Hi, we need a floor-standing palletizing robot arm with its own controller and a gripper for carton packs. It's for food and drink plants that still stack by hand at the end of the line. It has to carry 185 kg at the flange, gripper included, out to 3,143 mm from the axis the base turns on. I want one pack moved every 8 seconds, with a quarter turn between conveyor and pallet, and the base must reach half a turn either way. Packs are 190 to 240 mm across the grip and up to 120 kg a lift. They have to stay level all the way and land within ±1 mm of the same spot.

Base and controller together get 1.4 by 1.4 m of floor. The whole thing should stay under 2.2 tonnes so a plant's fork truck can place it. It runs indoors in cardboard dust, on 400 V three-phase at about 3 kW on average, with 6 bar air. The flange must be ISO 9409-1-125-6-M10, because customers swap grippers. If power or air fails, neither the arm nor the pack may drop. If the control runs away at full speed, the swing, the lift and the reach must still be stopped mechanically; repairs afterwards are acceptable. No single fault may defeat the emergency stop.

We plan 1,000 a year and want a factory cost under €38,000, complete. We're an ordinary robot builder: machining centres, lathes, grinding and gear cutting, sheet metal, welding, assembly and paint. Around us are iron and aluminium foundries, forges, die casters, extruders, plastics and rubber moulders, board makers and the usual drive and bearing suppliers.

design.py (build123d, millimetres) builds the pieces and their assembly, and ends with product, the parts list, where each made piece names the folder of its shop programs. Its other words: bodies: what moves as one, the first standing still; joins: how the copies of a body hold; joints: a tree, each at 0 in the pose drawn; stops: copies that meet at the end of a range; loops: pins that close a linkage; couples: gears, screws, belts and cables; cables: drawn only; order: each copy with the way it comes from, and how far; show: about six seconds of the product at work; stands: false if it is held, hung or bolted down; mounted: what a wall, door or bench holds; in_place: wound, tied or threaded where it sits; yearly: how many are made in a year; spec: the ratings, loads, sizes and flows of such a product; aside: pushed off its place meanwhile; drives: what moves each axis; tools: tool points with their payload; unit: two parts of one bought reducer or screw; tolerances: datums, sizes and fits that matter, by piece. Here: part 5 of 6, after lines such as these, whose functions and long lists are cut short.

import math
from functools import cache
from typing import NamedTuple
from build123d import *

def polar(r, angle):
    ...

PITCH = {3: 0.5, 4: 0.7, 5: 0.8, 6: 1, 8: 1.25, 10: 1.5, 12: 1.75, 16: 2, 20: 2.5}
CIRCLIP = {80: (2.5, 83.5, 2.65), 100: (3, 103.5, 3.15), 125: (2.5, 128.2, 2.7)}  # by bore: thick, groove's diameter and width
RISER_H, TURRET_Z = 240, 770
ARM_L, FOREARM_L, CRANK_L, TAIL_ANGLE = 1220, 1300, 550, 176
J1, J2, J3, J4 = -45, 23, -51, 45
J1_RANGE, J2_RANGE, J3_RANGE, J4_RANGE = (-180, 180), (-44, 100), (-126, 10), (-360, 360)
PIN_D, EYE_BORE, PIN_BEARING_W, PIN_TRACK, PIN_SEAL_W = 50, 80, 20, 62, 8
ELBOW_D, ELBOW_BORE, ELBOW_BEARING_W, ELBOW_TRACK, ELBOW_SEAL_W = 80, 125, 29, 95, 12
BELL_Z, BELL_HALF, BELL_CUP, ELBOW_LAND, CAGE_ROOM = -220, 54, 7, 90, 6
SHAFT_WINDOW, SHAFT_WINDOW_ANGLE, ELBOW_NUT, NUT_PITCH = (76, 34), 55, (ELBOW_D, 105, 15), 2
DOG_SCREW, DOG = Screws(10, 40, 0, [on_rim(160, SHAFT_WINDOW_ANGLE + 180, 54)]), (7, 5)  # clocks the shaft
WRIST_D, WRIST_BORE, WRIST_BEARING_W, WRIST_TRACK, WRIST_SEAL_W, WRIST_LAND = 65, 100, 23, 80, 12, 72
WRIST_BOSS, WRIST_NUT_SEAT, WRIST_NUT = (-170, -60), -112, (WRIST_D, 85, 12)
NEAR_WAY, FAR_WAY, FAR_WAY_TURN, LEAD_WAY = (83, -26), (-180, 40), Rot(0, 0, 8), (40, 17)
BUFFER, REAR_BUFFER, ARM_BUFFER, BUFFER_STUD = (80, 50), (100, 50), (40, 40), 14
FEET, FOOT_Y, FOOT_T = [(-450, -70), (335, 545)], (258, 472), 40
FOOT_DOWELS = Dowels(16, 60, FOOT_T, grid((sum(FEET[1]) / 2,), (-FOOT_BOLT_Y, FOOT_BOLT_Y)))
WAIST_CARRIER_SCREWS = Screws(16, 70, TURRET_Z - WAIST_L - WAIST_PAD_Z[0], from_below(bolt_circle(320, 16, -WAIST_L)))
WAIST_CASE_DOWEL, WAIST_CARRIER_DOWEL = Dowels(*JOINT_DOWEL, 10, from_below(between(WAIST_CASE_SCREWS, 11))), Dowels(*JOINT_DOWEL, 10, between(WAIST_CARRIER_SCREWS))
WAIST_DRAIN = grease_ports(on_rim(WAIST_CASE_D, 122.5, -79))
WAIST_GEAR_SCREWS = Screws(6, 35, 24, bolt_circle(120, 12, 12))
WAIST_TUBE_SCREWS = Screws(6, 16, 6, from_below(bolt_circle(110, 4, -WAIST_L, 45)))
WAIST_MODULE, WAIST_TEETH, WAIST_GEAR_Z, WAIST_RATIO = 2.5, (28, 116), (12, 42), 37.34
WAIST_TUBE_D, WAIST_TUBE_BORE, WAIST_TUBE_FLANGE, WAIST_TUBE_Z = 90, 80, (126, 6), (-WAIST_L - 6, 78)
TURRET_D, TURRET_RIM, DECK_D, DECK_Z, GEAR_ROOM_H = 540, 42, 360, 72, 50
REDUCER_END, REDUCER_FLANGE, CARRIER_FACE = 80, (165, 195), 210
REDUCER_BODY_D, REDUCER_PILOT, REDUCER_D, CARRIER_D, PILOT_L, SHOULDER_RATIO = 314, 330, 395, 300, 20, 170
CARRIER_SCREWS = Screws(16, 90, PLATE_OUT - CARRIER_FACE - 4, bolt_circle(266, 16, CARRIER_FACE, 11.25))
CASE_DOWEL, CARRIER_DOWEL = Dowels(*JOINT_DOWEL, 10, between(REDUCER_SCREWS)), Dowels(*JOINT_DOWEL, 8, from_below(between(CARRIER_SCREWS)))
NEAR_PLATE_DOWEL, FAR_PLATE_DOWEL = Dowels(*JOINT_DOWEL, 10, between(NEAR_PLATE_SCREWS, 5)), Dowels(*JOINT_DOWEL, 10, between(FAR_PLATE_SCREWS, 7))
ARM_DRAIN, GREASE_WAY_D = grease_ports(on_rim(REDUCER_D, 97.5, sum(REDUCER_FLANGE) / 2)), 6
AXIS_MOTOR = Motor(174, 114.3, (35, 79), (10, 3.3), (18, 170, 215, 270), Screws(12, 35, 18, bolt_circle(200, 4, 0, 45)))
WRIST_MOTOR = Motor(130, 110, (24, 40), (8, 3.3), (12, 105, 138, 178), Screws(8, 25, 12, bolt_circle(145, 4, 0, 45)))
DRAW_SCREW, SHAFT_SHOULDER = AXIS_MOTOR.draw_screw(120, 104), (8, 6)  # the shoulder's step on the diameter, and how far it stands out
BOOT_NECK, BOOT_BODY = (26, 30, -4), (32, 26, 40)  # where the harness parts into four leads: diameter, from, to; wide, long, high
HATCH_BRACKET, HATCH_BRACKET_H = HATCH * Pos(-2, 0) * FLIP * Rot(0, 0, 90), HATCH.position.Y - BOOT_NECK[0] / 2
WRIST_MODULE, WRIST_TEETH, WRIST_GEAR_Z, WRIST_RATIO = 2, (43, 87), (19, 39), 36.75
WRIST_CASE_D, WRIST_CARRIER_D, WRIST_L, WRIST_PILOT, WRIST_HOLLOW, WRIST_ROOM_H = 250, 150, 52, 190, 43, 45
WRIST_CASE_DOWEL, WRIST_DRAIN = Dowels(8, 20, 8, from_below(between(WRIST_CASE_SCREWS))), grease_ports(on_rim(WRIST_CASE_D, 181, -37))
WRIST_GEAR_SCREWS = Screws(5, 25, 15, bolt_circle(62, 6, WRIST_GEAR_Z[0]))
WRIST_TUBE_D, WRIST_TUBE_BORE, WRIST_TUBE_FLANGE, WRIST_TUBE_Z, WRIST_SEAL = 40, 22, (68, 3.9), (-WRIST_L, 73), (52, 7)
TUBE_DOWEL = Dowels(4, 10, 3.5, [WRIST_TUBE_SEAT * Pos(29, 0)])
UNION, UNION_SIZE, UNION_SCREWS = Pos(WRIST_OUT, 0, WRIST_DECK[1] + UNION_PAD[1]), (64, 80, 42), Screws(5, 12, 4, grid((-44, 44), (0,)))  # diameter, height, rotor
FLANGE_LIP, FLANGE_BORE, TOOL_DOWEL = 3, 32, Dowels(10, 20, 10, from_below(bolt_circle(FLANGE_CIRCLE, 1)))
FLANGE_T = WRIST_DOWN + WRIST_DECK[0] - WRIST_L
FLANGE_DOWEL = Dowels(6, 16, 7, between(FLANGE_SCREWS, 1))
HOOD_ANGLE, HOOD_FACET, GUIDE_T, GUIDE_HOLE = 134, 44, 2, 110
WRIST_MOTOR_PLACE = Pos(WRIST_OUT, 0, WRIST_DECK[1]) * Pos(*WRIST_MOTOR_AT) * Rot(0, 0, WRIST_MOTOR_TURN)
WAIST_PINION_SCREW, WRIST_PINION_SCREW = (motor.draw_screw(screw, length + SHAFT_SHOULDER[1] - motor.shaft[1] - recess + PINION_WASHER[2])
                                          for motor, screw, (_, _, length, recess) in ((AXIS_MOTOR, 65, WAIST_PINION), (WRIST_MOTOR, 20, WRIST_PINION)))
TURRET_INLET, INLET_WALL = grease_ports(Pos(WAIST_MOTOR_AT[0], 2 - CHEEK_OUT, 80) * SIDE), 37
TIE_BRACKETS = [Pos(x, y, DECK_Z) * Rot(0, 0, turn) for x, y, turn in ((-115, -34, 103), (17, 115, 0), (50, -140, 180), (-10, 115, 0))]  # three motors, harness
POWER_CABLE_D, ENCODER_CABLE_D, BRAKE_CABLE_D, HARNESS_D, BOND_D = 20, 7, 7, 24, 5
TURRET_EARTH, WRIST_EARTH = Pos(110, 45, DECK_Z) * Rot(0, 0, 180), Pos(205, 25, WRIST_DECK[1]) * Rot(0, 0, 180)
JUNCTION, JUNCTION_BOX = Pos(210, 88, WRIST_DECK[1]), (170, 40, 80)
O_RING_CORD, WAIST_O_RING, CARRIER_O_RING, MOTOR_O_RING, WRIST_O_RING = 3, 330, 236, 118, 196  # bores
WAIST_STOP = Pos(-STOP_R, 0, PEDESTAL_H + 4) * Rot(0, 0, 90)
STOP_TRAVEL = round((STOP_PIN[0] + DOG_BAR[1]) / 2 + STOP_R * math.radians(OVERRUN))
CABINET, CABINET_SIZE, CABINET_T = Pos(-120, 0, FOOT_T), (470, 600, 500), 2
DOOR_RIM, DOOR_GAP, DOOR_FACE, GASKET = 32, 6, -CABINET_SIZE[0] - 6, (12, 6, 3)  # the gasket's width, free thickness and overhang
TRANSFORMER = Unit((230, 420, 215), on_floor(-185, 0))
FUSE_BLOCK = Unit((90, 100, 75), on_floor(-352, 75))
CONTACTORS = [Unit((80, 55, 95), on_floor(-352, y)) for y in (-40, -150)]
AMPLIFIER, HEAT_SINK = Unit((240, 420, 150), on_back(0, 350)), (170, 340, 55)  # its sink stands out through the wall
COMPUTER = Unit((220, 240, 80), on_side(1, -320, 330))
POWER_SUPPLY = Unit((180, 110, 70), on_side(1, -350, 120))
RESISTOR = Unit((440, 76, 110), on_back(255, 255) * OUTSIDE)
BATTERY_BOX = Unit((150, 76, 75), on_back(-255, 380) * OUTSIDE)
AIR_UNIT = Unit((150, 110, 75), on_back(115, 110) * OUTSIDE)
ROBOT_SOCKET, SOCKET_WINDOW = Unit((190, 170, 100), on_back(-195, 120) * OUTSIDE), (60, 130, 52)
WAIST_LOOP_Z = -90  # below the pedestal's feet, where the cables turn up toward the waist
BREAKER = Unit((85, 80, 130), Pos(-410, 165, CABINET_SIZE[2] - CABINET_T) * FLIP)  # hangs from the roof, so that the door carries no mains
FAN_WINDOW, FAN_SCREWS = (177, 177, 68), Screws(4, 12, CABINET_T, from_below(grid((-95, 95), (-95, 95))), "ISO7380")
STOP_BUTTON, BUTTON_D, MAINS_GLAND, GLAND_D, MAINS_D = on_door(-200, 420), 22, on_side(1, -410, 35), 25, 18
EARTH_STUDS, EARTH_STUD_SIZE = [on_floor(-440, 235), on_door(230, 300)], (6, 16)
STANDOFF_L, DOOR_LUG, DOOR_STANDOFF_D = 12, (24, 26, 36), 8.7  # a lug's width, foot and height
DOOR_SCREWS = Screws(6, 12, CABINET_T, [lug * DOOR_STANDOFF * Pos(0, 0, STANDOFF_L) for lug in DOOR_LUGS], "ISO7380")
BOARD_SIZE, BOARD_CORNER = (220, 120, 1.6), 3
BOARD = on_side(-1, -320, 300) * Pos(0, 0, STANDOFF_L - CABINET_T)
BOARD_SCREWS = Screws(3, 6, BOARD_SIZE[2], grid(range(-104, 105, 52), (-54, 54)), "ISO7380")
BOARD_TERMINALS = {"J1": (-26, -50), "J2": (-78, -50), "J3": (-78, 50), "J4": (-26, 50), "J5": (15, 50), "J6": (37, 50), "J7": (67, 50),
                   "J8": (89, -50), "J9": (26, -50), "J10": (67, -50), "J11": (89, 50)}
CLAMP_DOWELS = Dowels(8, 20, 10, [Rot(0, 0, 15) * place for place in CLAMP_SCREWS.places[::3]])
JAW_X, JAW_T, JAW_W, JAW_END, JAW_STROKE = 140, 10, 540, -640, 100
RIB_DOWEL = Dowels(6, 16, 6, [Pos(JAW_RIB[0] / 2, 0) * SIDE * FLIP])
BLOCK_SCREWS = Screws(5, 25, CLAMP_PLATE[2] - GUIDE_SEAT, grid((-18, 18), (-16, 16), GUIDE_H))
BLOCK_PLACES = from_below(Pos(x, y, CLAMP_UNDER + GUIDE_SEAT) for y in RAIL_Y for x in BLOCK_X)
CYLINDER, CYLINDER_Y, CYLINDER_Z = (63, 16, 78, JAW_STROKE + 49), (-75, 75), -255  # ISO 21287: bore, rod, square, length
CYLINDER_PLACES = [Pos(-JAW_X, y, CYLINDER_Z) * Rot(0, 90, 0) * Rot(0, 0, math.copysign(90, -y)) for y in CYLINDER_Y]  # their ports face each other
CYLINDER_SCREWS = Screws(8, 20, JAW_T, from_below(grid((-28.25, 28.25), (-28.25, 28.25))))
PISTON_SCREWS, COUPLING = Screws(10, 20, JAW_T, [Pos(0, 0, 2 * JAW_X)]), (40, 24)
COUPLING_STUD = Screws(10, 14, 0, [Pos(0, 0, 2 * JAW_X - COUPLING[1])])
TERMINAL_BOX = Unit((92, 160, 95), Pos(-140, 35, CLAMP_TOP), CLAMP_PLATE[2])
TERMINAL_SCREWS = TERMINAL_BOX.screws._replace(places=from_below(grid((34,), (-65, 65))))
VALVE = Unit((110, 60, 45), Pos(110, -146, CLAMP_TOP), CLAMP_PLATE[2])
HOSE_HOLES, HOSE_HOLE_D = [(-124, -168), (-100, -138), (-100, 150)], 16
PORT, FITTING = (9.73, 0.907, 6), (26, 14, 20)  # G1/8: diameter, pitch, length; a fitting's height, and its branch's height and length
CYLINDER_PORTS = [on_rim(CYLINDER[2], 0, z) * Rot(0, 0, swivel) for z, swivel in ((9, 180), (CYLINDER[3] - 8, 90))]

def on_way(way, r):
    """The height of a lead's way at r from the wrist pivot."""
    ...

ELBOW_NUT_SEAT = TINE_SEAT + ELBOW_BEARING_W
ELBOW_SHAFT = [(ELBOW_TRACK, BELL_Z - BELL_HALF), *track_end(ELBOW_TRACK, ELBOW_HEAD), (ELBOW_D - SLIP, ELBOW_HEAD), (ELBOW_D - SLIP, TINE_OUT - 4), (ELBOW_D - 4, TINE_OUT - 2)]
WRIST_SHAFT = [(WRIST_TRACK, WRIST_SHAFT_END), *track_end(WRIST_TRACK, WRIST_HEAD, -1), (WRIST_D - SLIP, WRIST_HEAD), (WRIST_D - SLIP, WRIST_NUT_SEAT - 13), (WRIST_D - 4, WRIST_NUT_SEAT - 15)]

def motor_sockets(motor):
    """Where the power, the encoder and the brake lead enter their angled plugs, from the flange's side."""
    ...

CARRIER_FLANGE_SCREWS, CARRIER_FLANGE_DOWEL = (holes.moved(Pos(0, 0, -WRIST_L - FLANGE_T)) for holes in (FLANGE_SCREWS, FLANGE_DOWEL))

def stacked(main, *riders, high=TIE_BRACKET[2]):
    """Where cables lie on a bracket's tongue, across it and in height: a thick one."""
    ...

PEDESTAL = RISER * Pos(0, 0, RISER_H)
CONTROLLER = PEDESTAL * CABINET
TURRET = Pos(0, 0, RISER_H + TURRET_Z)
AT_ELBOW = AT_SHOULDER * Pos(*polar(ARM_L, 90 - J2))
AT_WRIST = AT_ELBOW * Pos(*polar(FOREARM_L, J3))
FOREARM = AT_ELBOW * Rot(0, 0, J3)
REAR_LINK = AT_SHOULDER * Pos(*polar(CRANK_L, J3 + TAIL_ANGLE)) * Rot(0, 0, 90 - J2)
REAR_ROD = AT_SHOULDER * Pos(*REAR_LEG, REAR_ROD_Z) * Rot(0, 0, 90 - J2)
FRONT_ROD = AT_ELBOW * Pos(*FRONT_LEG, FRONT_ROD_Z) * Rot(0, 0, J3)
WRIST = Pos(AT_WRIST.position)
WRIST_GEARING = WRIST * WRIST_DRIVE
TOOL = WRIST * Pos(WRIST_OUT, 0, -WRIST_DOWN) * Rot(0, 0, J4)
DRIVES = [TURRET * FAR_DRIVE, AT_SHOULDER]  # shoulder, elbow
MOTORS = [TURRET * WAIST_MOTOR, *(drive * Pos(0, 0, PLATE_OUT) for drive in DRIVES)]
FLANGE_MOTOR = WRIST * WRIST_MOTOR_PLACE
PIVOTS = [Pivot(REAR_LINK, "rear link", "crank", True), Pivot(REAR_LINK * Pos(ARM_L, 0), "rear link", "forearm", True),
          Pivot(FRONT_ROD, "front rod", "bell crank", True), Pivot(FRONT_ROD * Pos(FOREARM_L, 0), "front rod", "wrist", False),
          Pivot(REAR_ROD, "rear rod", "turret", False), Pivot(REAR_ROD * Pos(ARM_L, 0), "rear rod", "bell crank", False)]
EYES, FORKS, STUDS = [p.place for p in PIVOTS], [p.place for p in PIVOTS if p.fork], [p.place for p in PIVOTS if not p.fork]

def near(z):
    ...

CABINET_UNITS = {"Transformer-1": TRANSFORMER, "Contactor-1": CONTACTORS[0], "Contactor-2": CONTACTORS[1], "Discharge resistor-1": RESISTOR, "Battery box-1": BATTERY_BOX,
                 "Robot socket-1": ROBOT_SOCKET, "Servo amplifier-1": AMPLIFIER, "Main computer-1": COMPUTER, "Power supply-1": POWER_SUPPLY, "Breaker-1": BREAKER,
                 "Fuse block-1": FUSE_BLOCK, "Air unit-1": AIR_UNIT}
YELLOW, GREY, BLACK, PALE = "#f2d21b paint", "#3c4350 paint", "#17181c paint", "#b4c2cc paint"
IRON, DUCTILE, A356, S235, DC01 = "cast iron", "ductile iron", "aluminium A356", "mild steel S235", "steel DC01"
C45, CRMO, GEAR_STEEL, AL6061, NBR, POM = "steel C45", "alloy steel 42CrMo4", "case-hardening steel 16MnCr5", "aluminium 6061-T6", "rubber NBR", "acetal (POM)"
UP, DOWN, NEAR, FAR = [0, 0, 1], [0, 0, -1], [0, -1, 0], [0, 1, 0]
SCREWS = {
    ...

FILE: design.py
    "Terminal box screw": TERMINAL_SCREWS.moved(TOOL * TERMINAL_BOX.place), "Valve screw": VALVE.screws.moved(TOOL * VALVE.place)}
# Each kind of dowel, and what its copies are pressed into
DOWELS = {
    "Foot dowel": (FOOT_DOWELS, "Right riser seat-1", "Left riser seat-1"), "Waist carrier dowel": (WAIST_CARRIER_DOWEL, "Pedestal-1"),
    "Waist case dowel": (WAIST_CASE_DOWEL, "Turret-1"), "Shoulder plate dowel": (FAR_PLATE_DOWEL, "Turret-1"), "Elbow plate dowel": (NEAR_PLATE_DOWEL, "Turret-1"),
    "Arm carrier dowel": (CARRIER_DOWEL, "Shoulder motor plate-1", "Elbow motor plate-1"), "Arm case dowel": (CASE_DOWEL, "Lower arm-1", "Crank-1"),
    "Wrist case dowel": (WRIST_CASE_DOWEL, "Wrist housing-1"), "Tube dowel": (TUBE_DOWEL, "Wrist reducer carrier-1"), "Flange dowel": (FLANGE_DOWEL, "Tool flange-1"),
    "Tool dowel": (TOOL_DOWEL, "Tool flange-1"), "Clamp dowel": (CLAMP_DOWELS, *["Clamp adapter-1"] * 2), "Rib dowel": (RIB_DOWEL, *(f"Jaw rib-{k}" for k in range(1, 7)))}


def point(frame, *at):
    return [round(v, 3) for v in (frame * Pos(*at)).position]


def way(frame, *along):
    return [round(v, 6) for v in ((frame * Pos(*(along or (0, 0, 1)))).position - frame.position).normalized()]


def made(material, finish, *names, **words):
    return {name: {"folder": name.lower().replace(" ", "_"), "material": material, "finish": finish, **words} for name in names}


def bought(what, finish, grams, material="steel", tapped=(), threads=(), **words):
    threads = [*threads, *(thread(s.m, PITCH[s.m], point(p), point(p, 0, 0, -s.depth)) for s in tapped for p in s.places)]
    return {"bought": what, "finish": finish, "material": material, "grams": grams, **({"threads": threads} if threads else {}), **words}


def thread(d, pitch, start, end, male=False):
    start, end = ([0, 0, p] if isinstance(p, (int, float)) else p for p in (start, end))
    return {"male": male, "d": d, "pitch": pitch, "from": start, "to": end}


def copies(name, *numbers):
    return [f"{name}-{k}" for k in numbers or range(1, len(SCREWS[name].places) + 1)]


def first(*names):
    return [f"{name}-1" for name in names]


def every(*names):
    return [copy for name in names for copy in copies(name)]


def share(name, k, of):
    """The k-th of several equal sets of a screw."""
    count = len(SCREWS[name].places) // of
    return copies(name)[(k - 1) * count:k * count]


def put(names, source=None, travel=300):
    return {"put": [names] if isinstance(names, str) else names, **({"from": source, "travel": travel} if source else {})}


def screw_in(names):
    """The step for screws that all point one way."""
    names = copies(names) if isinstance(names, str) else names
    kind, _, k = names[0].rpartition("-")
    return put(names, way(SCREWS[kind].places[int(k) - 1]), SCREWS[kind].length + 5)


def group(name, *steps):
    return {"group": name, "steps": list(steps)}


def hinge(name, on, moves, frame, axis, span=None, pose=0, **words):
    return {"name": name, "type": "hinge", "on": on, "moves": moves, "at": point(frame), "axis": axis, **({"range": [v - pose for v in span]} if span else {}), **words}


def motor_body(k):
    return [f"Axis motor {part}-{k}" for part in ("stator", "brake", "encoder")]


def bearing(kind, k):
    return [f"{kind} bearing cone-{k}", f"{kind} bearing cup-{k}"]


def pin_name(k):
    return f"Fork pin-{k}" if PIVOTS[k - 1].fork else f"Stud pin-{k - len(FORKS)}"


def pivot_seals(k):
    return copies("Pivot seal", k, *[k + len(PIVOTS)] * PIVOTS[k - 1].fork)


def pivot_parts(body):
    """What of the six small pivots moves with this body."""
    parts = []
    for k, pivot in enumerate(PIVOTS, 1):
        if pivot.eye == body:
            parts += [*copies("Pivot bearing cup", 2 * k - 1, 2 * k), *copies("Pivot snap ring", 2 * k - 1, 2 * k), *pivot_seals(k)]
        if pivot.host == body:
            parts += [*copies("Pivot bearing cone", 2 * k - 1, 2 * k), pin_name(k), *(f"Pivot {part}-{k}" for part in ("shim", "spacer", "washer", "screw, thread lock"))]
        if body == (pivot.host if pivot.fork else pivot.eye):
            parts.append(f"Pivot cap-{k}")
    return parts


def shimmed_pair(kind, k, rings, shim):
    """Bearings k and k + 1. With both cups home the play is measured, and the shim that suits goes in through the far cup."""
    return [*(put(f"{kind} snap ring-{n}", side, 90) for n, side in zip(rings, (NEAR, FAR))), put(f"{kind} bearing cup-{k}", NEAR, 90), put(f"{kind} bearing cup-{k + 1}", FAR, 90),
            put(f"{kind} bearing cone-{k}", NEAR, 90), put(f"{kind} shim-{shim}", FAR, 90), put(f"{kind} bearing cone-{k + 1}", FAR, 90)]


def fill_eye(k):
    """Every pivot's bearings are packed with grease as they go in, and sealed until the overhaul."""
    return [*shimmed_pair("Pivot", 2 * k - 1, (2 * k - 1, 2 * k), k),
            *(put(seal, side, 40) for seal, side in zip(pivot_seals(k), (NEAR, FAR))), put(f"Pivot spacer-{k}", NEAR, 40)]


def pin_pivot(k):
    return [put(pin_name(k), FAR, 140), put(f"Pivot washer-{k}", NEAR, 30), screw_in([f"Pivot screw, thread lock-{k}"]), put(f"Pivot cap-{k}", FAR, 20)]


def reducer(kind, bearings, k=1, parts=("case", "carrier", "seal", "input")):
    rings = [f"{bearings} bearing {ring} ring-{n}" for ring in ("inner", "outer") for n in (2 * k - 1, 2 * k)]
    return [f"{kind} reducer {part}-{k}" for part in parts] + rings


def arm_reducer(k):
    """Its input gear comes loose and goes in with the motor."""
    return reducer("Arm", "Arm", k, ("case", "carrier", "seal"))


def fit_motor_plate(k, name, side, inward):
    return [group(f"motor plate {k}", put(f"{name} motor plate-1"), put(f"Arm carrier dowel-{k}", inward, 30), put([f"Grease nipple-{k + 2}", f"Grease plug-{k + 4}"], side, 40)),
            put(f"{name} plate dowel-1", side, 30), put(f"@motor plate {k}", side), screw_in(f"{name} plate screw, thread lock")]


def of_jaw(name, k):
    return copies(name, 3 * k - 2, 3 * k - 1, 3 * k)


def jaw_parts(k):
    return [*of_jaw("Jaw rib", k), *of_jaw("Rib dowel", k), *share("Rib screw, thread lock", k, 2), *share("Jaw screw, thread lock", k, 2)]


def hang_jaw(k, name, inside):
    ribs = [step for rib, dowel in zip(of_jaw("Jaw rib", k), of_jaw("Rib dowel", k)) for step in (group(rib.lower(), put(rib), put(dowel, UP, 30)), put(f"@{rib.lower()}", DOWN))]
    return [*ribs, screw_in(share("Rib screw, thread lock", k, 2)), put(name, inside, 20), screw_in(share("Jaw screw, thread lock", k, 2)), put(f"Jaw pad-{k}", inside)]


def through_the_door(name, unit):
    return {"put": [name], "path": [[12 * v for v in way(CONTROLLER * unit.place)], [600 * v for v in BEHIND]]}


def mount_unit(name, inside=True):
    """A controller unit is set against its wall, then screwed on."""
    unit, before = CABINET_UNITS[name], list(CABINET_UNITS)[:list(CABINET_UNITS).index(name)]
    start = sum(len(CABINET_UNITS[other].screws.places) for other in before)
    step = through_the_door(name, unit) if inside else put(name, way(CONTROLLER * unit.place), 100)
    return [step, screw_in(copies("Unit screw")[start:start + len(unit.screws.places)])]


def run(body, frame, d, *corners):
    """A cable's way along straights between corners, which are rounded to a little over three diameters."""
    points = [Vector(*corner) for corner in corners]
    ways = [(b - a).normalized() for a, b in zip(points, points[1:])]
    stops = [(points[0], ways[0])]
    for corner, before, after in zip(points[1:], ways, ways[1:]):
        setback = 3.3 * d * math.tan(math.radians(before.get_angle(after)) / 2)
        stops += [(corner - before * setback, before), (corner + after * setback, after)]
    return [[body, point(frame, *at), way(frame, *along)] for at, along in [*stops, (points[-1], ways[-1])]]


def cable(d, *stretches, finish="black rubber"):
    return {"d": d, "finish": finish, "through": [stop for body, frame, *corners in stretches for stop in run(body, frame, d, *corners)]}


def up_the_waist(d, top, *corners, onward=(), **words):
    """From the robot socket down into the riser, in a free loop that shares the waist's twist, up through the tube to the corner top, and on over the turret."""
    long, _, deep = ROBOT_SOCKET.size
    socket, rise = (CABINET * ROBOT_SOCKET.place * Pos(-long / 2, 0, deep / 2)).position, (Rot(0, 0, J1) * Pos(*top[:2], WAIST_LOOP_Z)).position
    out = Vector(socket.X, socket.Y).normalized()
    r = socket.dot(out) / 2 - rise.dot(out)
    loop = [(rise + out * 2 * r + (0, 0, socket.Z - WAIST_LOOP_Z), DOWN), (rise + out * 2 * r, DOWN), (rise + out * r - (0, 0, r), -out), (rise, UP)]
    lead = cable(d, ("turret", TURRET, (*top[:2], 45), top, *corners), *onward, **words)
    return {**lead, "through": [["base", point(PEDESTAL, *at), way(PEDESTAL, *along)] for at, along in loop] + lead["through"]}


def tied(k, along, lay, up=0):
    """A point on the line of a cable that lies on bracket k, or this far above it."""
    return tuple((TIE_BRACKETS[k] * Pos(lay[0], along, lay[1] + up)).position)


def wrist_lead(d, side, **words):
    """From the harness's boot through the hollow wrist shaft, in which it twists, to the junction box."""
    turn = math.radians(FAR_WAY_TURN.orientation.Z)
    end = (JUNCTION.position.X - JUNCTION_BOX[0] / 2 + side * math.sin(turn)) / math.cos(turn)
    return cable(d, ("forearm", FOREARM, *((x, side, on_way(NEAR_WAY, FOREARM_L - x)) for x in (HARNESS_END, FOREARM_L + 2)), (FOREARM_L + 2, side, 25)),
                 ("wrist", AT_WRIST * FAR_WAY_TURN, (0, side, -95), *((r, side, on_way(FAR_WAY, r)) for r in (0, 110)), (end, side, on_way(FAR_WAY, 110))), **words)


def on_fitting(cylinder, port, *at):
    return tuple((CYLINDER_PLACES[cylinder] * port * Pos(*at)).position)


def plugs(frame, motor):
    return [tuple((frame * Pos(socket)).position) for socket in motor_sockets(motor)]


def wire(d, *corners, finish="black rubber"):
    return cable(d, ("base", CONTROLLER, *corners), finish=finish)


def terminal(name, out=0):
    return tuple((BOARD * Pos(*BOARD_TERMINALS[name], BOARD_SIZE[2] + out)).position)


def held(datums, *features):
    return {"general": "ISO 2768-mK", "datums": [list(at) for at in datums], "features": list(features)}


def located(at, position, size="H7"):
    """A round feature by a point on its axis."""
    return {"at": [round(v, 3) for v in at], "size": size, "position": position}


BEHIND, AHEAD, CLOSING, OPENING = way(PEDESTAL, -1, 0, 0), way(PEDESTAL, 1, 0, 0), way(TOOL, -1, 0, 0), way(TOOL, 1, 0, 0)
CASTING = {"rear link": "Rear link-1", "front rod": "Front rod-1", "rear rod": "Rear rod-1", "crank": "Crank-1", "forearm": "Forearm-1", "bell crank": "Bell crank-1"}
AXIS_SERVO = "AC servo motor 5.5 kW 200 V, 40 N m, 4000 rpm, with 90 V brake of 60 N m and absolute encoder"
WRIST_SERVO = "AC servo motor 2 kW 200 V, 8 N m, 4000 rpm, with 90 V brake of 8 N m and absolute encoder"
# The reducers' flanges and bolt circles are made to the robot maker's order
WAIST_REDUCER = "hollow cycloidal reducer 4900 N m, 37.34:1, with main bearings and seal"
ARM_REDUCER = "cycloidal reducer 7000 N m, 170:1, with main bearings, seal and input gear"
WRIST_REDUCER = "hollow cycloidal reducer 980 N m, 36.75:1, with main bearings and seal"
GUIDE, AIR_CYLINDER = "profile rail guide size 20 with two blocks", "pneumatic cylinder ISO 21287 bore 63 stroke 100, 6 bar, with extended rod and two reed switches"
ROTARY_UNION = "rotary union for 8 mm air hose, 10 bar, with slip ring of 12 circuits 24 V 2 A"
(J1_POWER, J1_ENCODER, J1_BRAKE), (J2_POWER, J2_ENCODER, J2_BRAKE), (J3_POWER, J3_ENCODER, J3_BRAKE) = (plugs(TURRET.inverse() * motor, AXIS_MOTOR) for motor in MOTORS)
J4_POWER, J4_ENCODER, J4_BRAKE = plugs(WRIST_MOTOR_PLACE, WRIST_MOTOR)
(LOW, RIGHT, LEFT), (MIDDLE, BOND), FLOOR = stacked(POWER_CABLE_D, ENCODER_CABLE_D, BRAKE_CABLE_D), stacked(HARNESS_D, BOND_D), -FOOT_T - RISER_H
STOP_BUFFERS, LOOP_GROMMETS = [*copies("Buffer", 1, 2), "Rear buffer-1", *copies("Buffer", 3, 4)], ["Post grommet-1", *copies("Rod grommet", 1, 2)]
TIES, BOARD_STANDOFFS = [*copies("Cable tie", 1, 2, 3), "Harness tie-1"], copies("Board standoff", *range(1, len(BOARD_SCREWS.places) + 1))
UNDER_UNION = FLANGE_T + WRIST_L + WRIST_TUBE_Z[1]
HARNESS_END = HATCH_BRACKET.position.X - BOOT_NECK[2] + 8
REAR_TEE, FRONT_TEE = (on_fitting(0, port, 0, -FITTING[2], FITTING[1]) for port in CYLINDER_PORTS)
HOSE, EARTH = "#1f6fd0 plastic", "green plastic"

product = {
    "name": "Four-axis palletizing robot arm with carton clamp",
    "yearly": 1000,
    "pieces": {
        **made(S235, "#2b303a paint", "Riser foot", "Riser side beam", "Riser cross beam", "Riser cap", "Left riser seat", "Right riser seat"),
        **made(IRON, GREY, "Pedestal"),
        **made(C45, "blackened steel", "Stop block", "Waist dog"),
        **made(DUCTILE, YELLOW, "Turret", "Shoulder motor plate", "Elbow motor plate", "Lower arm", "Crank"),
        **made(A356, YELLOW, "Rear link", "Forearm", "Bell crank", "Rear rod", "Front rod", "Wrist housing"),  # the foundry delivers them heat-treated to T6
        **made(GEAR_STEEL, "steel", "Waist gear", "Waist pinion", "Wrist gear", "Wrist pinion"),
        **made(C45, "blackened steel", "Waist tube", "Wrist tube", "Tool flange", "Pivot spacer", "Tine spacer", "Bell crank spacer", "Wrist spacer"),
        **made(C45, "blackened steel", "Pivot shim", "Elbow shim", "Wrist shim", "Pinion washer"),
        **made(C45, YELLOW, "Pivot washer"),
        **made(CRMO, "blackened steel", "Fork pin", "Stud pin", "Stop pin"),
        **made(CRMO, "blackened steel", "Elbow shaft", threads=[thread(ELBOW_D, NUT_PITCH, ELBOW_SHAFT[-1][1], ELBOW_NUT_SEAT - 4, True)]),
        **made(CRMO, "blackened steel", "Wrist shaft", threads=[thread(WRIST_D, NUT_PITCH, WRIST_SHAFT[-1][1], WRIST_NUT_SEAT + 4, True)]),
        **made(NBR, "#1c2c44 plastic", "Pivot cap", "Elbow cap", "Wrist cap"),
        **made(POM, "black plastic", "Wrist liner"),
        **made(DC01, YELLOW, "Turret cable cover", "Corner cover", "Loop cover", "Rod cable cover", "Elbow hood", "Harness guide", "Cable bracket", "Forearm cover", "Forearm bracket", "Index plate"),
        **made(NBR, "black rubber", "Post grommet", "Hood grommet"),
        **made(NBR, "black rubber", "Rod grommet", folder="post_grommet"),
        **made(DC01, "#465366 paint", "Cabinet shell", "Cabinet roof", "Cabinet door", "Cabinet bracket", "Door lug"),
        **made("FR4", "green plastic", "Stop board"),
        **made(AL6061, BLACK, "Clamp adapter"),
        **made(AL6061, PALE, "Clamp plate", "Fixed jaw", "Jaw carriage", "Moving jaw", "Jaw rib"),
        **made("rubber NR", "#5a2c38 plastic", "Jaw pad"),
        **{name: {"bought": f"{s.standard} M{s.m}x{s.length}"} for name, s in SCREWS.items()},
        **{name: {"bought": f"ISO2338 {dowels.d}x{dowels.length}"} for name, (dowels, *_) in DOWELS.items()},
        "Door standoff": {"bought": f"STANDOFF M{DOOR_SCREWS.m}x{STANDOFF_L}"},
        "Door gasket": bought("self-adhesive EPDM foam sealing strip {} x {}".format(*GASKET), "black rubber", 25, "foam"),
        "Earth stud": {"bought": "STUD M{}x{}".format(*EARTH_STUD_SIZE)},
        "Earth nut": {"bought": "ISO4032 M6"},
        "Earth lock washer": bought("serrated lock washer DIN 6798 A 6.4", "zinc steel", 0.4),
        "Earth lug": bought("crimp ring lug DIN 46234 6-6", "tin", 2, "copper"),
        "Board standoff": {"bought": f"STANDOFF M3x{STANDOFF_L}"},
        **{f"{name} O-ring": {"bought": f"ORING {d}x{O_RING_CORD}"} for name, d in (("Waist", WAIST_O_RING), ("Carrier", CARRIER_O_RING), ("Motor", MOTOR_O_RING), ("Wrist", WRIST_O_RING),
                                                                                       ("Waist tube", WAIST_TUBE_D), ("Wrist tube", WRIST_TUBE_D))},
        "Axis motor stator": bought(AXIS_SERVO, BLACK, 17000),
        "Axis motor rotor": bought(AXIS_SERVO, "steel", 8000, tapped=[DRAW_SCREW]),
        "Axis motor brake": bought(AXIS_SERVO, BLACK, 5000),
        "Axis motor encoder": bought(AXIS_SERVO, "#b5173f plastic", 800, "PA6-GF30"),
        "Wrist motor stator": bought(WRIST_SERVO, BLACK, 5500),
        "Wrist motor rotor": bought(WRIST_SERVO, "steel", 2500, tapped=[WRIST_PINION_SCREW]),
        "Wrist motor brake": bought(WRIST_SERVO, BLACK, 2000),
        "Wrist motor encoder": bought(WRIST_SERVO, "#b5173f plastic", 400, "PA6-GF30"),
        "Waist reducer case": bought(WAIST_REDUCER, BLACK, 48000, tapped=[WAIST_DRAIN]),
        "Waist reducer carrier": bought(WAIST_REDUCER, "blackened steel", 56000, tapped=[WAIST_CARRIER_SCREWS, WAIST_TUBE_SCREWS]),
        "Waist reducer input": bought(WAIST_REDUCER, "steel", 4000, tapped=[WAIST_GEAR_SCREWS]),
        "Waist bearing inner ring": bought(WAIST_REDUCER, "steel", 3000),
        "Waist bearing outer ring": bought(WAIST_REDUCER, "steel", 1700),
        "Waist reducer seal": bought(WAIST_REDUCER, "black rubber", 150, NBR),
        "Arm reducer case": bought(ARM_REDUCER, BLACK, 27000, tapped=[ARM_DRAIN]),
        "Arm reducer carrier": bought(ARM_REDUCER, "steel", 46000, tapped=[CARRIER_SCREWS]),
        "Arm reducer input": bought(ARM_REDUCER, "steel", 1900),
        "Arm bearing inner ring": bought(ARM_REDUCER, "steel", 1800),
        "Arm bearing outer ring": bought(ARM_REDUCER, "steel", 1000),
        "Arm reducer seal": bought(ARM_REDUCER, "black rubber", 120, NBR),
        "Wrist reducer case": bought(WRIST_REDUCER, BLACK, 10500, tapped=[WRIST_DRAIN]),
        "Wrist reducer carrier": bought(WRIST_REDUCER, "blackened steel", 4000, tapped=[CARRIER_FLANGE_SCREWS]),
        "Wrist reducer input": bought(WRIST_REDUCER, "steel", 900, tapped=[WRIST_GEAR_SCREWS]),
        "Flange bearing inner ring": bought(WRIST_REDUCER, "steel", 450),
        "Flange bearing outer ring": bought(WRIST_REDUCER, "steel", 250),
        "Wrist reducer seal": bought(WRIST_REDUCER, "black rubber", 40, NBR),
        **{f"{kind} bearing {part}": bought(f"tapered roller bearing {size}", "steel", round(grams * portion))
           for kind, size, grams in (("Pivot", "32010, 50 x 80 x 20", 370), ("Elbow", "32016, 80 x 125 x 29", 1280), ("Wrist", "32013, 65 x 100 x 23", 630))
           for part, portion in (("cone", 0.65), ("cup", 0.35))},
        **{name: bought(f"radial lip seal DIN 3760 {size} NBR", "black rubber", grams, NBR)
           for name, size, grams in (("Pivot seal", "62 x 80 x 8", 20), ("Tine seal", "95 x 115 x 12", 45), ("Elbow seal", "95 x 125 x 12", 60),
                                     ("Wrist pivot seal", "80 x 100 x 12", 40), ("Waist tube seal", "90 x 110 x 12", 45), ("Wrist tube seal", "40 x 52 x 7", 8))},
        **{f"{kind} snap ring": bought(f"internal circlip {series} {d} x {CIRCLIP[d][0]}", "blackened steel", round(0.14 * d * CIRCLIP[d][0]), "spring steel", flexible=True)
           for kind, series, d in (("Pivot", "DIN 472", EYE_BORE), ("Elbow", "SB", ELBOW_BORE), ("Wrist", "DIN 472", WRIST_BORE))},
        "Elbow set screw, thread lock": bought("dog point set screw ISO 4028 M10x40", "blackened steel", 18, threads=[thread(10, PITCH[10], 0, DOG[1] - DOG_SCREW.length, True)]),
        "Elbow shaft seal": bought("end cap seal 50 x 7 NBR", "black rubber", 15, NBR),
        "Elbow lock nut": bought("self-locking slotted nut M80x2", "steel", 400, threads=[thread(ELBOW_D, NUT_PITCH, 0, ELBOW_NUT[2])]),
        "Wrist lock nut": bought("self-locking slotted nut M65x2", "steel", 200, threads=[thread(WRIST_D, NUT_PITCH, 0, WRIST_NUT[2])]),
        **{name: bought(f"stop buffer {d} x {high}, solid polyurethane 95 Shore A, with steel end plates and stud M10", "black rubber", round(d * d * (high + 40) / 1000), "TPU",
                        threads=[thread(10, PITCH[10], 0, -BUFFER_STUD, True)])
           for name, (d, high) in (("Buffer", BUFFER), ("Rear buffer", REAR_BUFFER), ("Arm buffer", ARM_BUFFER))},

        **{name: bought(f"{what} M10, with thread sealant", "zinc steel", grams, threads=[thread(10, PITCH[10], 0, -TURRET_INLET.length, True)])
           for name, what, grams in (("Grease nipple", "grease nipple DIN 71412 A", 10), ("Grease plug", "hexagon screw plug", 10), ("Drain plug", "socket screw plug DIN 906", 4))},
        **{name: bought("cable tie 7.6 x 200", "black plastic", 3, "PA6") for name in ("Cable tie", "Harness tie", "Boot tie")},
        "Harness boot": bought("heat-shrink breakout boot, one to four", "black rubber", 25, "TPE"),
        "Junction box": bought("harness junction box IP67 with terminal block 500 V 41 A, cable glands and a hose coupling", YELLOW, 450, "aluminium"),
        "Rotary union stator": bought(ROTARY_UNION, "aluminium", 500, "aluminium"),
        "Rotary union rotor": bought(ROTARY_UNION, "steel", 300),
        "Transformer": bought("three-phase transformer 400 V to 200 V 13 kVA, insulation class H, with thermal cut-out", "#6b5a48 paint", 70000, tapped=[TRANSFORMER.screws]),
        "Fuse block": bought("finger-safe fuse block 500 V with three fuses of 40 A and two of 4 A", "grey plastic", 450, "PA6-GF30 V0", [FUSE_BLOCK.screws]),
        "Contactor": bought("safety contactor 50 A with mirror contact, coil 24 V 5 W", "grey plastic", 600, "PA6-GF30 V0", [CONTACTORS[0].screws]),
        "Discharge resistor": bought("discharge resistor 10 ohm 1500 W, fan-cooled, in aluminium case with thermostat", "aluminium", 4500, "aluminium", [RESISTOR.screws]),
        "Air unit": bought("air service unit G1/4: lockable dump valve, filter, regulator 6 bar and pressure switch 24 V", "grey paint", 1100, "aluminium", [AIR_UNIT.screws]),
        "Battery box": bought("encoder battery box with four alkaline D cells 6 V", "black plastic", 800, "ABS", [BATTERY_BOX.screws]),
        "Robot socket": bought("keyed modular connector IP65 with terminal block, 1000 V 200 A and 70 A power, 250 V 10 A brake and 24 V signal contacts, and a hose coupling", "grey paint", 3400, "aluminium", [ROBOT_SOCKET.screws]),
        "Cell socket": bought("keyed circular connector M23 IP67, 19 poles, 24 V, socket and plug with cable clamp", "zinc steel", 160, "brass C360", threads=[thread(GLAND_D, 1.5, 0, 12, True)]),
        "Servo amplifier": bought("four-axis servo amplifier 200 V, 3 x 160 A and 40 A peak, with 90 V brake outputs and a gasketed, fan-cooled through-wall heat sink", "aluminium", 14000, "aluminium", [AMPLIFIER.screws]),
        "Main computer": bought("robot control computer 24 V 60 W", "#d9c23a plastic", 3000, "PC-ABS V0", [COMPUTER.screws]),
        "Power supply": bought("power supply 200 V to 24 V 10 A, fused", "zinc steel", 1300, tapped=[POWER_SUPPLY.screws]),
        "Breaker": bought("main circuit breaker switch 400 V 20 A with earth terminal", "black plastic", 1100, "PA6-GF30 V0", [BREAKER.screws]),
        "Breaker handle": bought("door-coupling rotary handle, lockable, which holds the door shut while it is on", "black plastic", 60, "PA6", threads=[thread(BUTTON_D, 1.5, 0, 12, True)]),
        "Fan": bought("filter fan 204 mm IP54, 105 m3/h, 24 V 8 W", "black plastic", 700, "PBT-GF30 V0", [FAN_SCREWS]),
        "Outlet filter": bought("outlet filter 204 mm IP54", "black plastic", 250, "PBT-GF30 V0", [FAN_SCREWS]),
        "Stop button": bought("emergency stop button 22 mm, two break contacts", "red plastic", 70, "PA6", threads=[thread(BUTTON_D, 1.5, 0, 12, True)]),
        "Mains gland": bought("cable gland M25 with strain relief clamp", "grey plastic", 25, "PA6", threads=[thread(GLAND_D, 1.5, 0, 8, True)]),
        "Gland nut": bought("gland nut M25x1.5", "grey plastic", 4, "PA6", threads=[thread(GLAND_D, 1.5, 0, 6)]),
        "Panel nut": bought("panel nut M22x1.5", "grey plastic", 3, "PA6", threads=[thread(BUTTON_D, 1.5, 0, 5)]),
        "Guide rail": bought(GUIDE, "steel", 600),
        "Guide block": bought(GUIDE, "steel", 300, tapped=[BLOCK_SCREWS]),
        "Cylinder barrel": bought(AIR_CYLINDER, "aluminium", 1100, "aluminium", [CYLINDER_SCREWS], [thread(*PORT[:2], point(p), point(p, 0, 0, -PORT[2] - 1)) for p in CYLINDER_PORTS]),
        **{f"Hose {kind}": bought(f"swivel push-in {kind} G1/8 for 8 mm hose, with sealing ring", "black plastic", 18, "PBT-GF30", threads=[thread(*PORT[:2], 0, -PORT[2], True)]) for kind in ("tee", "connector")},
        "Cylinder rod": bought(AIR_CYLINDER, "chrome", 350, tapped=[COUPLING_STUD]),
        "Rod coupling": bought("floating rod coupling M10", "zinc steel", 170, tapped=[PISTON_SCREWS],
                               threads=[thread(10, PITCH[10], *(point(COUPLING_STUD.places[0], 0, 0, -z) for z in (0, COUPLING_STUD.length)), True)]),
        "Terminal box": bought("sensor and valve terminal box 24 V IP65", "#b9c3cb plastic", 700, "PC", [TERMINAL_SCREWS]),
        "Solenoid valve": bought("5/3 solenoid valve 24 V 2 W, spring-centred, on a sub-base with pilot check valves, hand bleeds, exhaust throttles and push-in fittings", "#2a6fc0 paint", 450, "aluminium", [VALVE.screws]),
    },
    "bodies": {
        "base": ["Pedestal-1"],
        "turret": [*first("Turret", "Waist reducer case", "Waist reducer seal", "Waist O-ring", "Waist tube seal", "Shoulder motor plate", "Elbow motor plate"),
                   *copies("Grease nipple", 1, 3, 4), *copies("Grease plug", 1, 2, 5, 6), *copies("Arm carrier dowel", 1, 2), *STOP_BUFFERS,
                   *first("Drain plug", "Waist case dowel", "Shoulder plate dowel", "Elbow plate dowel", "Waist dog", "Index plate", "Corner cover"),
                   *every("Waist dog screw, thread lock", "Index screw, thread lock", "Corner cover screw, thread lock"),
                   *copies("Waist bearing outer ring", 1, 2), *motor_body(1), *motor_body(2), *motor_body(3), *copies("Motor O-ring", 1, 2, 3), *copies("Arm reducer carrier", 1, 2),
                   *copies("Arm bearing inner ring", 1, 2, 3, 4), *copies("Carrier O-ring", 1, 2), *first("Turret cable cover", "Loop cover"), *share("Loop cover screw, thread lock", 1, 3), *pivot_parts("turret"),
                   *first("Harness tie", "Post grommet", "Earth screw"), "Earth lock washer-2", "Earth lug-2", *copies("Cable bracket", 1, 2, 3, 4), *copies("Cable tie", 1, 2, 3), *every("Bracket screw, thread lock"),
                   *every("Waist case screw", "Axis motor screw", "Shoulder plate screw, thread lock", "Elbow plate screw, thread lock", "Arm carrier screw", "Turret cover screw, thread lock")],
        "waist gear": [*first("Waist gear", "Waist reducer input"), *every("Waist gear screw, thread lock")],
        "waist rotor": first("Axis motor rotor", "Waist pinion", "Pinion washer", "Waist pinion screw, thread lock"),
        "stop pin": ["Stop pin-1"],
        "shoulder rotor": ["Axis motor rotor-2", "Arm reducer input-1", "Draw screw, thread lock-1"],
        "elbow rotor": ["Axis motor rotor-3", "Arm reducer input-2", "Draw screw, thread lock-2"],
        "lower arm": [*first("Lower arm", "Arm reducer case", "Arm reducer seal", "Elbow seal", "Elbow cap"), *copies("Arm bearing outer ring", 1, 2), *share("Arm case screw", 1, 2),
                      *copies("Elbow bearing cup", 1, 2), *copies("Tine seal", 1, 2), *copies("Arm buffer", 1, 2, 3, 4), "Arm case dowel-1", "Drain plug-3"],
        "crank": ["Crank-1", "Arm reducer case-2", "Arm reducer seal-2", "Arm case dowel-2", "Drain plug-4", *copies("Arm bearing outer ring", 3, 4), *share("Arm case screw", 2, 2), *pivot_parts("crank")],
        "rear link": ["Rear link-1", *pivot_parts("rear link")],
        "forearm": [*first("Forearm", "Elbow shaft", "Elbow set screw, thread lock", "Elbow lock nut", "Bell crank spacer", "Elbow shaft seal", "Wrist cap", "Elbow shim"),
                    *first("Forearm cover", "Forearm bracket", "Harness boot", "Boot tie"),
                    *copies("Elbow bearing cone", 1, 2, 3, 4), *copies("Wrist pivot seal", 1, 2), *every("Forearm cover screw, thread lock"),
                    *copies("Tine spacer", 1, 2), *copies("Wrist bearing cup", 1, 2), *copies("Wrist snap ring", 1, 2), *pivot_parts("forearm")],
        "bell crank": [*first("Bell crank", "Elbow hood", "Hood grommet", "Harness guide"), *copies("Elbow snap ring", 1, 2), *copies("Elbow bearing cup", 3, 4), *copies("Elbow seal", 2, 3),
                       "Pivot cap-7", *every("Hood screw, thread lock"), *pivot_parts("bell crank")],
        "rear rod": [*first("Rear rod", "Rod cable cover"), *copies("Loop cover", 2, 3), *copies("Rod grommet", 1, 2),
                     *every("Rod cover screw, thread lock"), *(screw for k in (2, 3) for screw in share("Loop cover screw, thread lock", k, 3)), *pivot_parts("rear rod")],
        "front rod": ["Front rod-1", *pivot_parts("front rod")],
        "wrist": [*first("Wrist housing", "Wrist shaft", "Wrist spacer", "Wrist lock nut", "Wrist reducer case", "Wrist reducer seal", "Wrist O-ring", "Wrist tube seal", "Wrist motor stator",
                         "Wrist motor brake", "Wrist motor encoder", "Junction box", "Wrist shim", "Wrist case dowel", "Rotary union stator"), "Earth lock washer-3", "Earth lug-3", "Earth screw-2",
                  "Wrist cap-2", "Motor O-ring-4", "Grease nipple-2", *copies("Grease plug", 3, 4), "Drain plug-2", *copies("Wrist bearing cone", 1, 2), *copies("Wrist liner", 1, 2),
                  *copies("Flange bearing outer ring", 1, 2), *every("Wrist case screw", "Wrist motor screw", "Junction screw, thread lock", "Union screw, thread lock"), *pivot_parts("wrist")],
        "wrist gear": [*first("Wrist gear", "Wrist reducer input"), *every("Wrist gear screw, thread lock")],
        "wrist rotor": ["Wrist motor rotor-1", "Wrist pinion-1", "Pinion washer-2", "Wrist pinion screw, thread lock-1"],
        "flange": [*first("Tool flange", "Wrist reducer carrier", "Wrist tube", "Wrist tube O-ring", "Tube dowel", "Rotary union rotor", "Flange dowel", "Tool dowel"),
                   *first("Clamp adapter", "Clamp plate", "Fixed jaw", "Jaw pad", "Terminal box", "Solenoid valve"), *copies("Clamp dowel", 1, 2), *jaw_parts(1),
                   *copies("Flange bearing inner ring", 1, 2), *copies("Guide rail", 1, 2), *copies("Cylinder barrel", 1, 2), *copies("Hose tee", 1, 2), *copies("Hose connector", 1, 2),
                   *every("Flange screw", "Tool screw", "Clamp screw", "Rail screw", "Cylinder screw", "Terminal box screw", "Valve screw")],
        "jaw": [*first("Moving jaw", "Jaw carriage"), "Jaw pad-2", *jaw_parts(2), *copies("Guide block", 1, 2, 3, 4), *copies("Cylinder rod", 1, 2), *copies("Rod coupling", 1, 2),
                *every("Block screw", "Piston screw, thread lock")],
    },
    "joins": [
        # MIG fillet welds on riser and cabinet; a plug weld on the forearm's cover
        *([f"Riser foot-{k}", f"Riser side beam-{1 + k % 2}", "weld"] for k in (1, 2, 3, 4)),
        *([f"Riser cap-{k}", f"Riser side beam-{2 - k % 2}", "weld"] for k in (1, 2, 3, 4)),
        *([f"Riser cross beam-{k}", f"Riser side beam-{n}", "weld"] for k in (1, 2) for n in (1, 2)),
        ["Left riser seat-1", "Riser side beam-2", "weld"], ["Right riser seat-1", "Riser side beam-1", "weld"], ["Forearm bracket-1", "Forearm cover-1", "weld"],
        *([name, "Cabinet shell-1", "weld"] for name in ("Cabinet roof-1", *copies("Cabinet bracket", 1, 2), *copies("Door lug", 1, 2, 3, 4))),
        ["Jaw pad-1", "Fixed jaw-1", "glue"], ["Jaw pad-2", "Moving jaw-1", "glue"], ["Door gasket-1", "Cabinet door-1", "glue"],
        *([name, f"Loop cover-{k}", "glue"] for k, name in enumerate(LOOP_GROMMETS, 1)), ["Hood grommet-1", "Elbow hood-1", "glue"],
        *([name, f"Cable bracket-{k}", "tie"] for k, name in enumerate(TIES, 1)), *(["Boot tie-1", name, "tie"] for name in first("Forearm bracket", "Harness boot")),
        # Lip seals, dowels and clinch parts are sold oversize or knurled, and are drawn at their holes' size
        *([name, "Cabinet shell-1", "press"] for name in ("Earth stud-1", *BOARD_STANDOFFS)), ["Earth stud-2", "Cabinet door-1", "press"],
        *([f"Door standoff-{k}", f"Door lug-{k}", "press"] for k in (1, 2, 3, 4)),
        *([f"{name}-{k}", host, "press"] for name, (_, *hosts) in DOWELS.items() for k, host in enumerate(hosts, 1)),
        *([name, CASTING[p.eye], "press"] for k, p in enumerate(PIVOTS, 1) for name in (*copies("Pivot bearing cup", 2 * k - 1, 2 * k), *pivot_seals(k))),
        *([name, "Lower arm-1", "press"] for name in (*copies("Elbow bearing cup", 1, 2), *copies("Tine seal", 1, 2), "Elbow seal-1")),
        *([name, "Bell crank-1", "press"] for name in (*copies("Elbow bearing cup", 3, 4), *copies("Elbow seal", 2, 3))),
        *([name, "Forearm-1", "press"] for name in (*copies("Wrist bearing cup", 1, 2), *copies("Wrist pivot seal", 1, 2))),
        ["Elbow shaft seal-1", "Elbow shaft-1", "press"], ["Wrist tube seal-1", "Wrist housing-1", "press"], ["Waist tube seal-1", "Turret-1", "press"],
        *([name, "Wrist shaft-1", "press"] for name in copies("Wrist liner", 1, 2)),
        *([f"Pivot cap-{k}", CASTING[p.host if p.fork else p.eye], "snap"] for k, p in enumerate(PIVOTS, 1)),
        ["Pivot cap-7", "Bell crank-1", "snap"], ["Elbow cap-1", "Lower arm-1", "snap"], ["Wrist cap-1", "Forearm-1", "snap"], ["Wrist cap-2", "Wrist housing-1", "snap"],
    ],
    # The controller keeps 21 to 165 degrees between lower arm and forearm; here each of the two runs its whole range with the other set aside
    # Buffers past both ends of the shoulder's and the elbow's range, and the stop pin past the waist's, halt the rated load from full speed (1.9, 1.4 and 9.5 kJ).
    # The small buffers on the lower arm take an overrun of the angle between the arms at teaching speed.
    # The flange can turn without end; the controller alone limits it, and keeps the clamp off floor and riser
    "joints": [
        hinge("waist", "base", "turret", TURRET, UP, J1_RANGE, J1),
        hinge("shoulder", "turret", "lower arm", DRIVES[0] * near(REDUCER_FLANGE[0]), FAR, J2_RANGE, J2, after={"elbow": -25 - J3}),
        hinge("elbow", "turret", "crank", DRIVES[1] * near(REDUCER_FLANGE[0]), NEAR, J3_RANGE, J3, after={"shoulder": 60 - J2}),
        hinge("forearm pivot", "lower arm", "forearm", AT_ELBOW, NEAR),
        hinge("link pivot", "crank", "rear link", REAR_LINK, NEAR),
        hinge("bell crank pivot", "forearm", "bell crank", AT_ELBOW * near(BELL_Z), NEAR),
        hinge("rear rod pivot", "turret", "rear rod", REAR_ROD, NEAR),
        hinge("front rod pivot", "bell crank", "front rod", FRONT_ROD, NEAR),
        hinge("wrist pivot", "forearm", "wrist", AT_WRIST, NEAR),
        hinge("flange", "wrist", "flange", WRIST_GEARING, UP, J4_RANGE, J4),
        hinge("waist gear", "turret", "waist gear", TURRET, UP),
        hinge("waist rotor", "turret", "waist rotor", MOTORS[0], UP),
        hinge("shoulder rotor", "turret", "shoulder rotor", MOTORS[1], FAR),
        hinge("elbow rotor", "turret", "elbow rotor", MOTORS[2], NEAR),
        hinge("wrist gear", "wrist", "wrist gear", WRIST_GEARING, UP),
        hinge("wrist rotor", "wrist", "wrist rotor", FLANGE_MOTOR, UP),
        {"name": "clamp", "type": "slide", "on": "flange", "moves": "jaw", "at": point(TOOL * BLOCK_PLACES[0]), "axis": CLOSING, "range": [0, JAW_STROKE]},
        {"name": "waist stop", "type": "slide", "on": "base", "moves": "stop pin", "at": point(PEDESTAL * WAIST_STOP, 0, 0, 20), "axis": way(PEDESTAL, 0, 1, 0), "range": [-STOP_TRAVEL, STOP_TRAVEL]},
    ],
    "loops": [{"between": [p.eye, p.host], "at": point(p.place), "axis": NEAR} for p in PIVOTS[1::2]],
    "stops": [*({"joint": "clamp", "at": at, "between": first("Cylinder rod", "Cylinder barrel")} for at in (0, JAW_STROKE)),
              *({"joint": "waist stop", "at": at, "between": first("Stop pin", "Stop block")} for at in (-STOP_TRAVEL, STOP_TRAVEL))],
    "couples": [
        {"follows": "waist gear", "drive": "waist", "ratio": -WAIST_RATIO, "between": first("Waist reducer input", "Waist reducer case"), "unit": True},
        {"follows": "waist rotor", "drive": "waist gear", "ratio": -WAIST_TEETH[1] / WAIST_TEETH[0], "between": first("Waist pinion", "Waist gear")},
        {"follows": "shoulder rotor", "drive": "shoulder", "ratio": -SHOULDER_RATIO, "between": ["Arm reducer input-1", "Arm reducer case-1"], "unit": True},
        {"follows": "elbow rotor", "drive": "elbow", "ratio": -SHOULDER_RATIO, "between": ["Arm reducer input-2", "Arm reducer case-2"], "unit": True},
        {"follows": "wrist gear", "drive": "flange", "ratio": WRIST_RATIO, "between": first("Wrist reducer input", "Wrist reducer carrier"), "unit": True},
        {"follows": "wrist rotor", "drive": "wrist gear", "ratio": -WRIST_TEETH[1] / WRIST_TEETH[0], "between": first("Wrist pinion", "Wrist gear")},
    ],
    "drives": [
        {"joint": "waist", "by": ["Axis motor stator-1", "Axis motor rotor-1"], "rated": 4900, "peak": 12000, "speed": 140, "brake": True},
        {"joint": "shoulder", "by": ["Axis motor stator-2", "Axis motor rotor-2"], "rated": 5800, "peak": 16000, "speed": 140, "brake": True},
        {"joint": "elbow", "by": ["Axis motor stator-3", "Axis motor rotor-3"], "rated": 5800, "peak": 16000, "speed": 140, "brake": True},
        {"joint": "flange", "by": first("Wrist motor stator", "Wrist motor rotor"), "rated": 500, "peak": 1800, "speed": 305, "brake": True},
        {"joint": "clamp", "by": first("Cylinder barrel", "Cylinder rod"), "rated": 3500, "peak": 3500, "speed": 200},
    ],
    "tools": [{"on": "Tool flange-1", "at": point(TOOL), "payload_kg": 185}],  # the clamp's 50 kg are part of these 185
    # Supply rails:
    #   400 V three-phase, 20 A: mains cable from the cell's isolator, gland, breaker, transformer (19 A).
    #   Earth: from the breaker's earth terminal to studs in the cabinet's floor and door, and by the power cables' earth cores to motors, turret and wrist.
    #   200 V three-phase, 38 A: transformer, 40 A fuses, two contactors in series, servo amplifier; 4 A fuses feed the 24 V supply.
    #   24 V, 10 A: power supply to main computer, amplifier's control board, fans and stop board; by the harness and the slip ring to the clamp's terminal box.
    #   90 V, 2 A: the amplifier's brake outputs, which need both channels of the stop board. 6 V: battery box to the four encoders.
    # No axis gives its rated torque at its top speed: the controller shares out the supply's 13 kVA.
    # Waist, shoulder and elbow motors (41 A lasting, 160 A peak): amplifier channels 1 to 3, the robot socket's 200 A contacts, a 20 mm cable of 4 x 10 mm2 each (U, V, W, earth).
    # Their brakes (0.5 A each): amplifier's brake outputs, the robot socket's brake contacts, a 7 mm cable of 2 x 1 mm2 each to the brake's own plug.
    # Their encoders: amplifier's feedback inputs, robot socket, a 7 mm cable each.
    # The wrist harness is a sleeve in which four torsion-rated leads lie loose: power 10 mm (4 x 2.5 mm2), encoder 7 mm, brake and clamp signals 7 mm (12 x 0.25 mm2, 300 V), hose 8 mm.
    # Wrist motor (40 A peak), encoder and brake: channel 4, the robot socket's 70 A, signal and brake contacts, harness, junction box, three short leads.
    # Valve: main computer's outputs, fed by the stop board, so that a stop halts the jaw and its check valves keep the grip. Reed and pressure switches: its inputs.
    # Air, 6 bar: supply hose, air unit, robot socket, harness, rotary union, valve, cylinders.
    # The harness is drawn in with bare ferrules, which end in the junction box's terminals; each lead at a motor ends in a keyed plug.
    # Stops: the buttons on door, pendant and operator box lie in series in two channels of the stop board; the mode key adds the gate switch or the pendant's enabling switch.
    # The board drops contactors, brakes and valve, and stays off until reset is pressed and let go with both contactors proved open.
    # Pendant, operator box and gate switch belong to the cell, outside its fence; their cables plug in under the cabinet
    "cables": [
        up_the_waist(POWER_CABLE_D, tied(0, -93, LOW), tied(0, 86, LOW), (*J1_POWER[:2], 195), J1_POWER),
        up_the_waist(ENCODER_CABLE_D, tied(0, -108, RIGHT), tied(0, 32, RIGHT), tied(0, 125, RIGHT, 22), (-215, J1_ENCODER[1], 185), (*J1_ENCODER[:2], 240), J1_ENCODER),
        up_the_waist(BRAKE_CABLE_D, tied(0, -108, LEFT), tied(0, 32, LEFT), tied(0, 115, LEFT, 20), (-205, J1_BRAKE[1], 185), (*J1_BRAKE[:2], 240), J1_BRAKE),
        up_the_waist(POWER_CABLE_D, tied(1, -99, LOW), tied(1, 42, LOW), (17, 285, 102), (290, 285, 102), (J2_POWER[0], 312, J2_POWER[2]), J2_POWER),
        up_the_waist(ENCODER_CABLE_D, tied(1, -114, LEFT), tied(1, 44, LEFT), (13, 250, 128), (52, 296, 120), (270, 296, 120), (J2_ENCODER[0], 335, J2_ENCODER[2]), J2_ENCODER),
        up_the_waist(BRAKE_CABLE_D, tied(1, -114, RIGHT), tied(1, 44, RIGHT), (21, 247, 129), (56, 287, 122), (262, 287, 122), (J2_BRAKE[0], 335, J2_BRAKE[2]), J2_BRAKE),
        up_the_waist(POWER_CABLE_D, (16, -23, DECK_Z + LOW[1]), tied(2, -32, LOW), tied(2, 172, LOW), (200, -312, 112), (J3_POWER[0], -312, J3_POWER[2]), J3_POWER),
        up_the_waist(ENCODER_CABLE_D, (6, -11, DECK_Z + RIGHT[1]), tied(2, -32, RIGHT), tied(2, 198, RIGHT), (200, -342, 98), (J3_ENCODER[0], -343, 190),
                     (J3_ENCODER[0], -400, J3_ENCODER[2]), J3_ENCODER),
        up_the_waist(BRAKE_CABLE_D, (14, -9, DECK_Z + LEFT[1]), tied(2, -32, LEFT), tied(2, 190, LEFT), (200, -334, 100), (J3_BRAKE[0], -335, 190),
                     (J3_BRAKE[0], -400, J3_BRAKE[2]), J3_BRAKE),
        up_the_waist(BOND_D, (-4, 0, DECK_Z + BOND[1]), tied(3, -20, BOND), tied(3, 26, BOND), tied(3, 55, BOND, 8), (110, 170, 160), (110, 100, 76), (110, 63, 76), finish=EARTH),
        up_the_waist(HARNESS_D, tied(3, -101, MIDDLE), tied(3, 140, MIDDLE), (0, 300, 280), (-4, 322, 335), (-39, 405, 474), (-55, 442, 560), onward=[
            ("rear rod", REAR_ROD, (60, 0, -128), (135, 0, -119), (260, 0, -75), (392, 0, -36), (828, 0, -36), (960, 0, -77), (1110, 0, -125), (1160, 0, -128)),
            ("bell crank", AT_ELBOW, (-380, 295, -430), (-265, 285, -390), (*polar(130, HOOD_ANGLE), -340), (0, 0, -340), (0, 0, -230)),
            ("forearm", FOREARM, (0, 0, -90), (0, 0, 8), (*polar(235, SHAFT_WINDOW_ANGLE), 8), (330, 195, 8), (1075, 0, 10), (HARNESS_END, 0, 10))], finish="#8d939b plastic"),
        wrist_lead(10, -12.5), wrist_lead(8, -2, finish=HOSE), wrist_lead(7, 6.5), wrist_lead(7, 14.5),
        cable(BOND_D, ("wrist", WRIST * WRIST_EARTH, (0, -43, 4), (0, -18, 4)), finish=EARTH),
        cable(10, ("wrist", WRIST, (295, 80, 10), (390, 80, 10), (*J4_POWER[:2], 10), J4_POWER)),
        cable(7, ("wrist", WRIST, (295, 80, 45), (345, 80, 45), (*J4_ENCODER[:2], 45), J4_ENCODER)),
        cable(BRAKE_CABLE_D, ("wrist", WRIST, (295, 80, 28), (332, 80, 28), (*J4_BRAKE[:2], 28), J4_BRAKE)),
        cable(8, ("wrist", WRIST * UNION, (6, 68, 55), (6, 31.5, 55)), finish=HOSE),
        cable(8, ("flange", TOOL, (0, -5, UNDER_UNION), (0, -5, -85), (0, -90, -85), (110, -60, -60), (150, -140, -55), (150, -140, -95)), finish=HOSE),
        cable(7, ("wrist", WRIST * UNION, (-6, 68, 55), (-6, 31.5, 55))),
        cable(7, ("flange", TOOL, (0, 5, UNDER_UNION), (0, 5, -85), (0, 95, -85), (-94, 95, -85))),
        *(cable(8, ("flange", TOOL, (55, y, -105), (x, y, -105), (x, y, -188), *corners), finish=HOSE)
          for (x, y), corners in zip(HOSE_HOLES, ([(*REAR_TEE[:2], -188), REAR_TEE], [(-100, FRONT_TEE[1], -188), (-100, *FRONT_TEE[1:]), FRONT_TEE]))),
        *(cable(8, ("flange", TOOL, *(on_fitting(k, port, 0, 0, FITTING[0]) for k in (0, 1))), finish=HOSE) for port in CYLINDER_PORTS),
        cable(5, ("flange", TOOL, (-140, 115, -105), (-140, 150, -105), (*HOSE_HOLES[2], -105), (*HOSE_HOLES[2], CYLINDER_Z), (HOSE_HOLES[2][0], CYLINDER_Y[1] + CYLINDER[2] / 2, CYLINDER_Z))),
        cable(5, ("flange", TOOL, *((HOSE_HOLES[2][0], y - math.copysign(CYLINDER[2] / 2, y), CYLINDER_Z - 25) for y in CYLINDER_Y))),
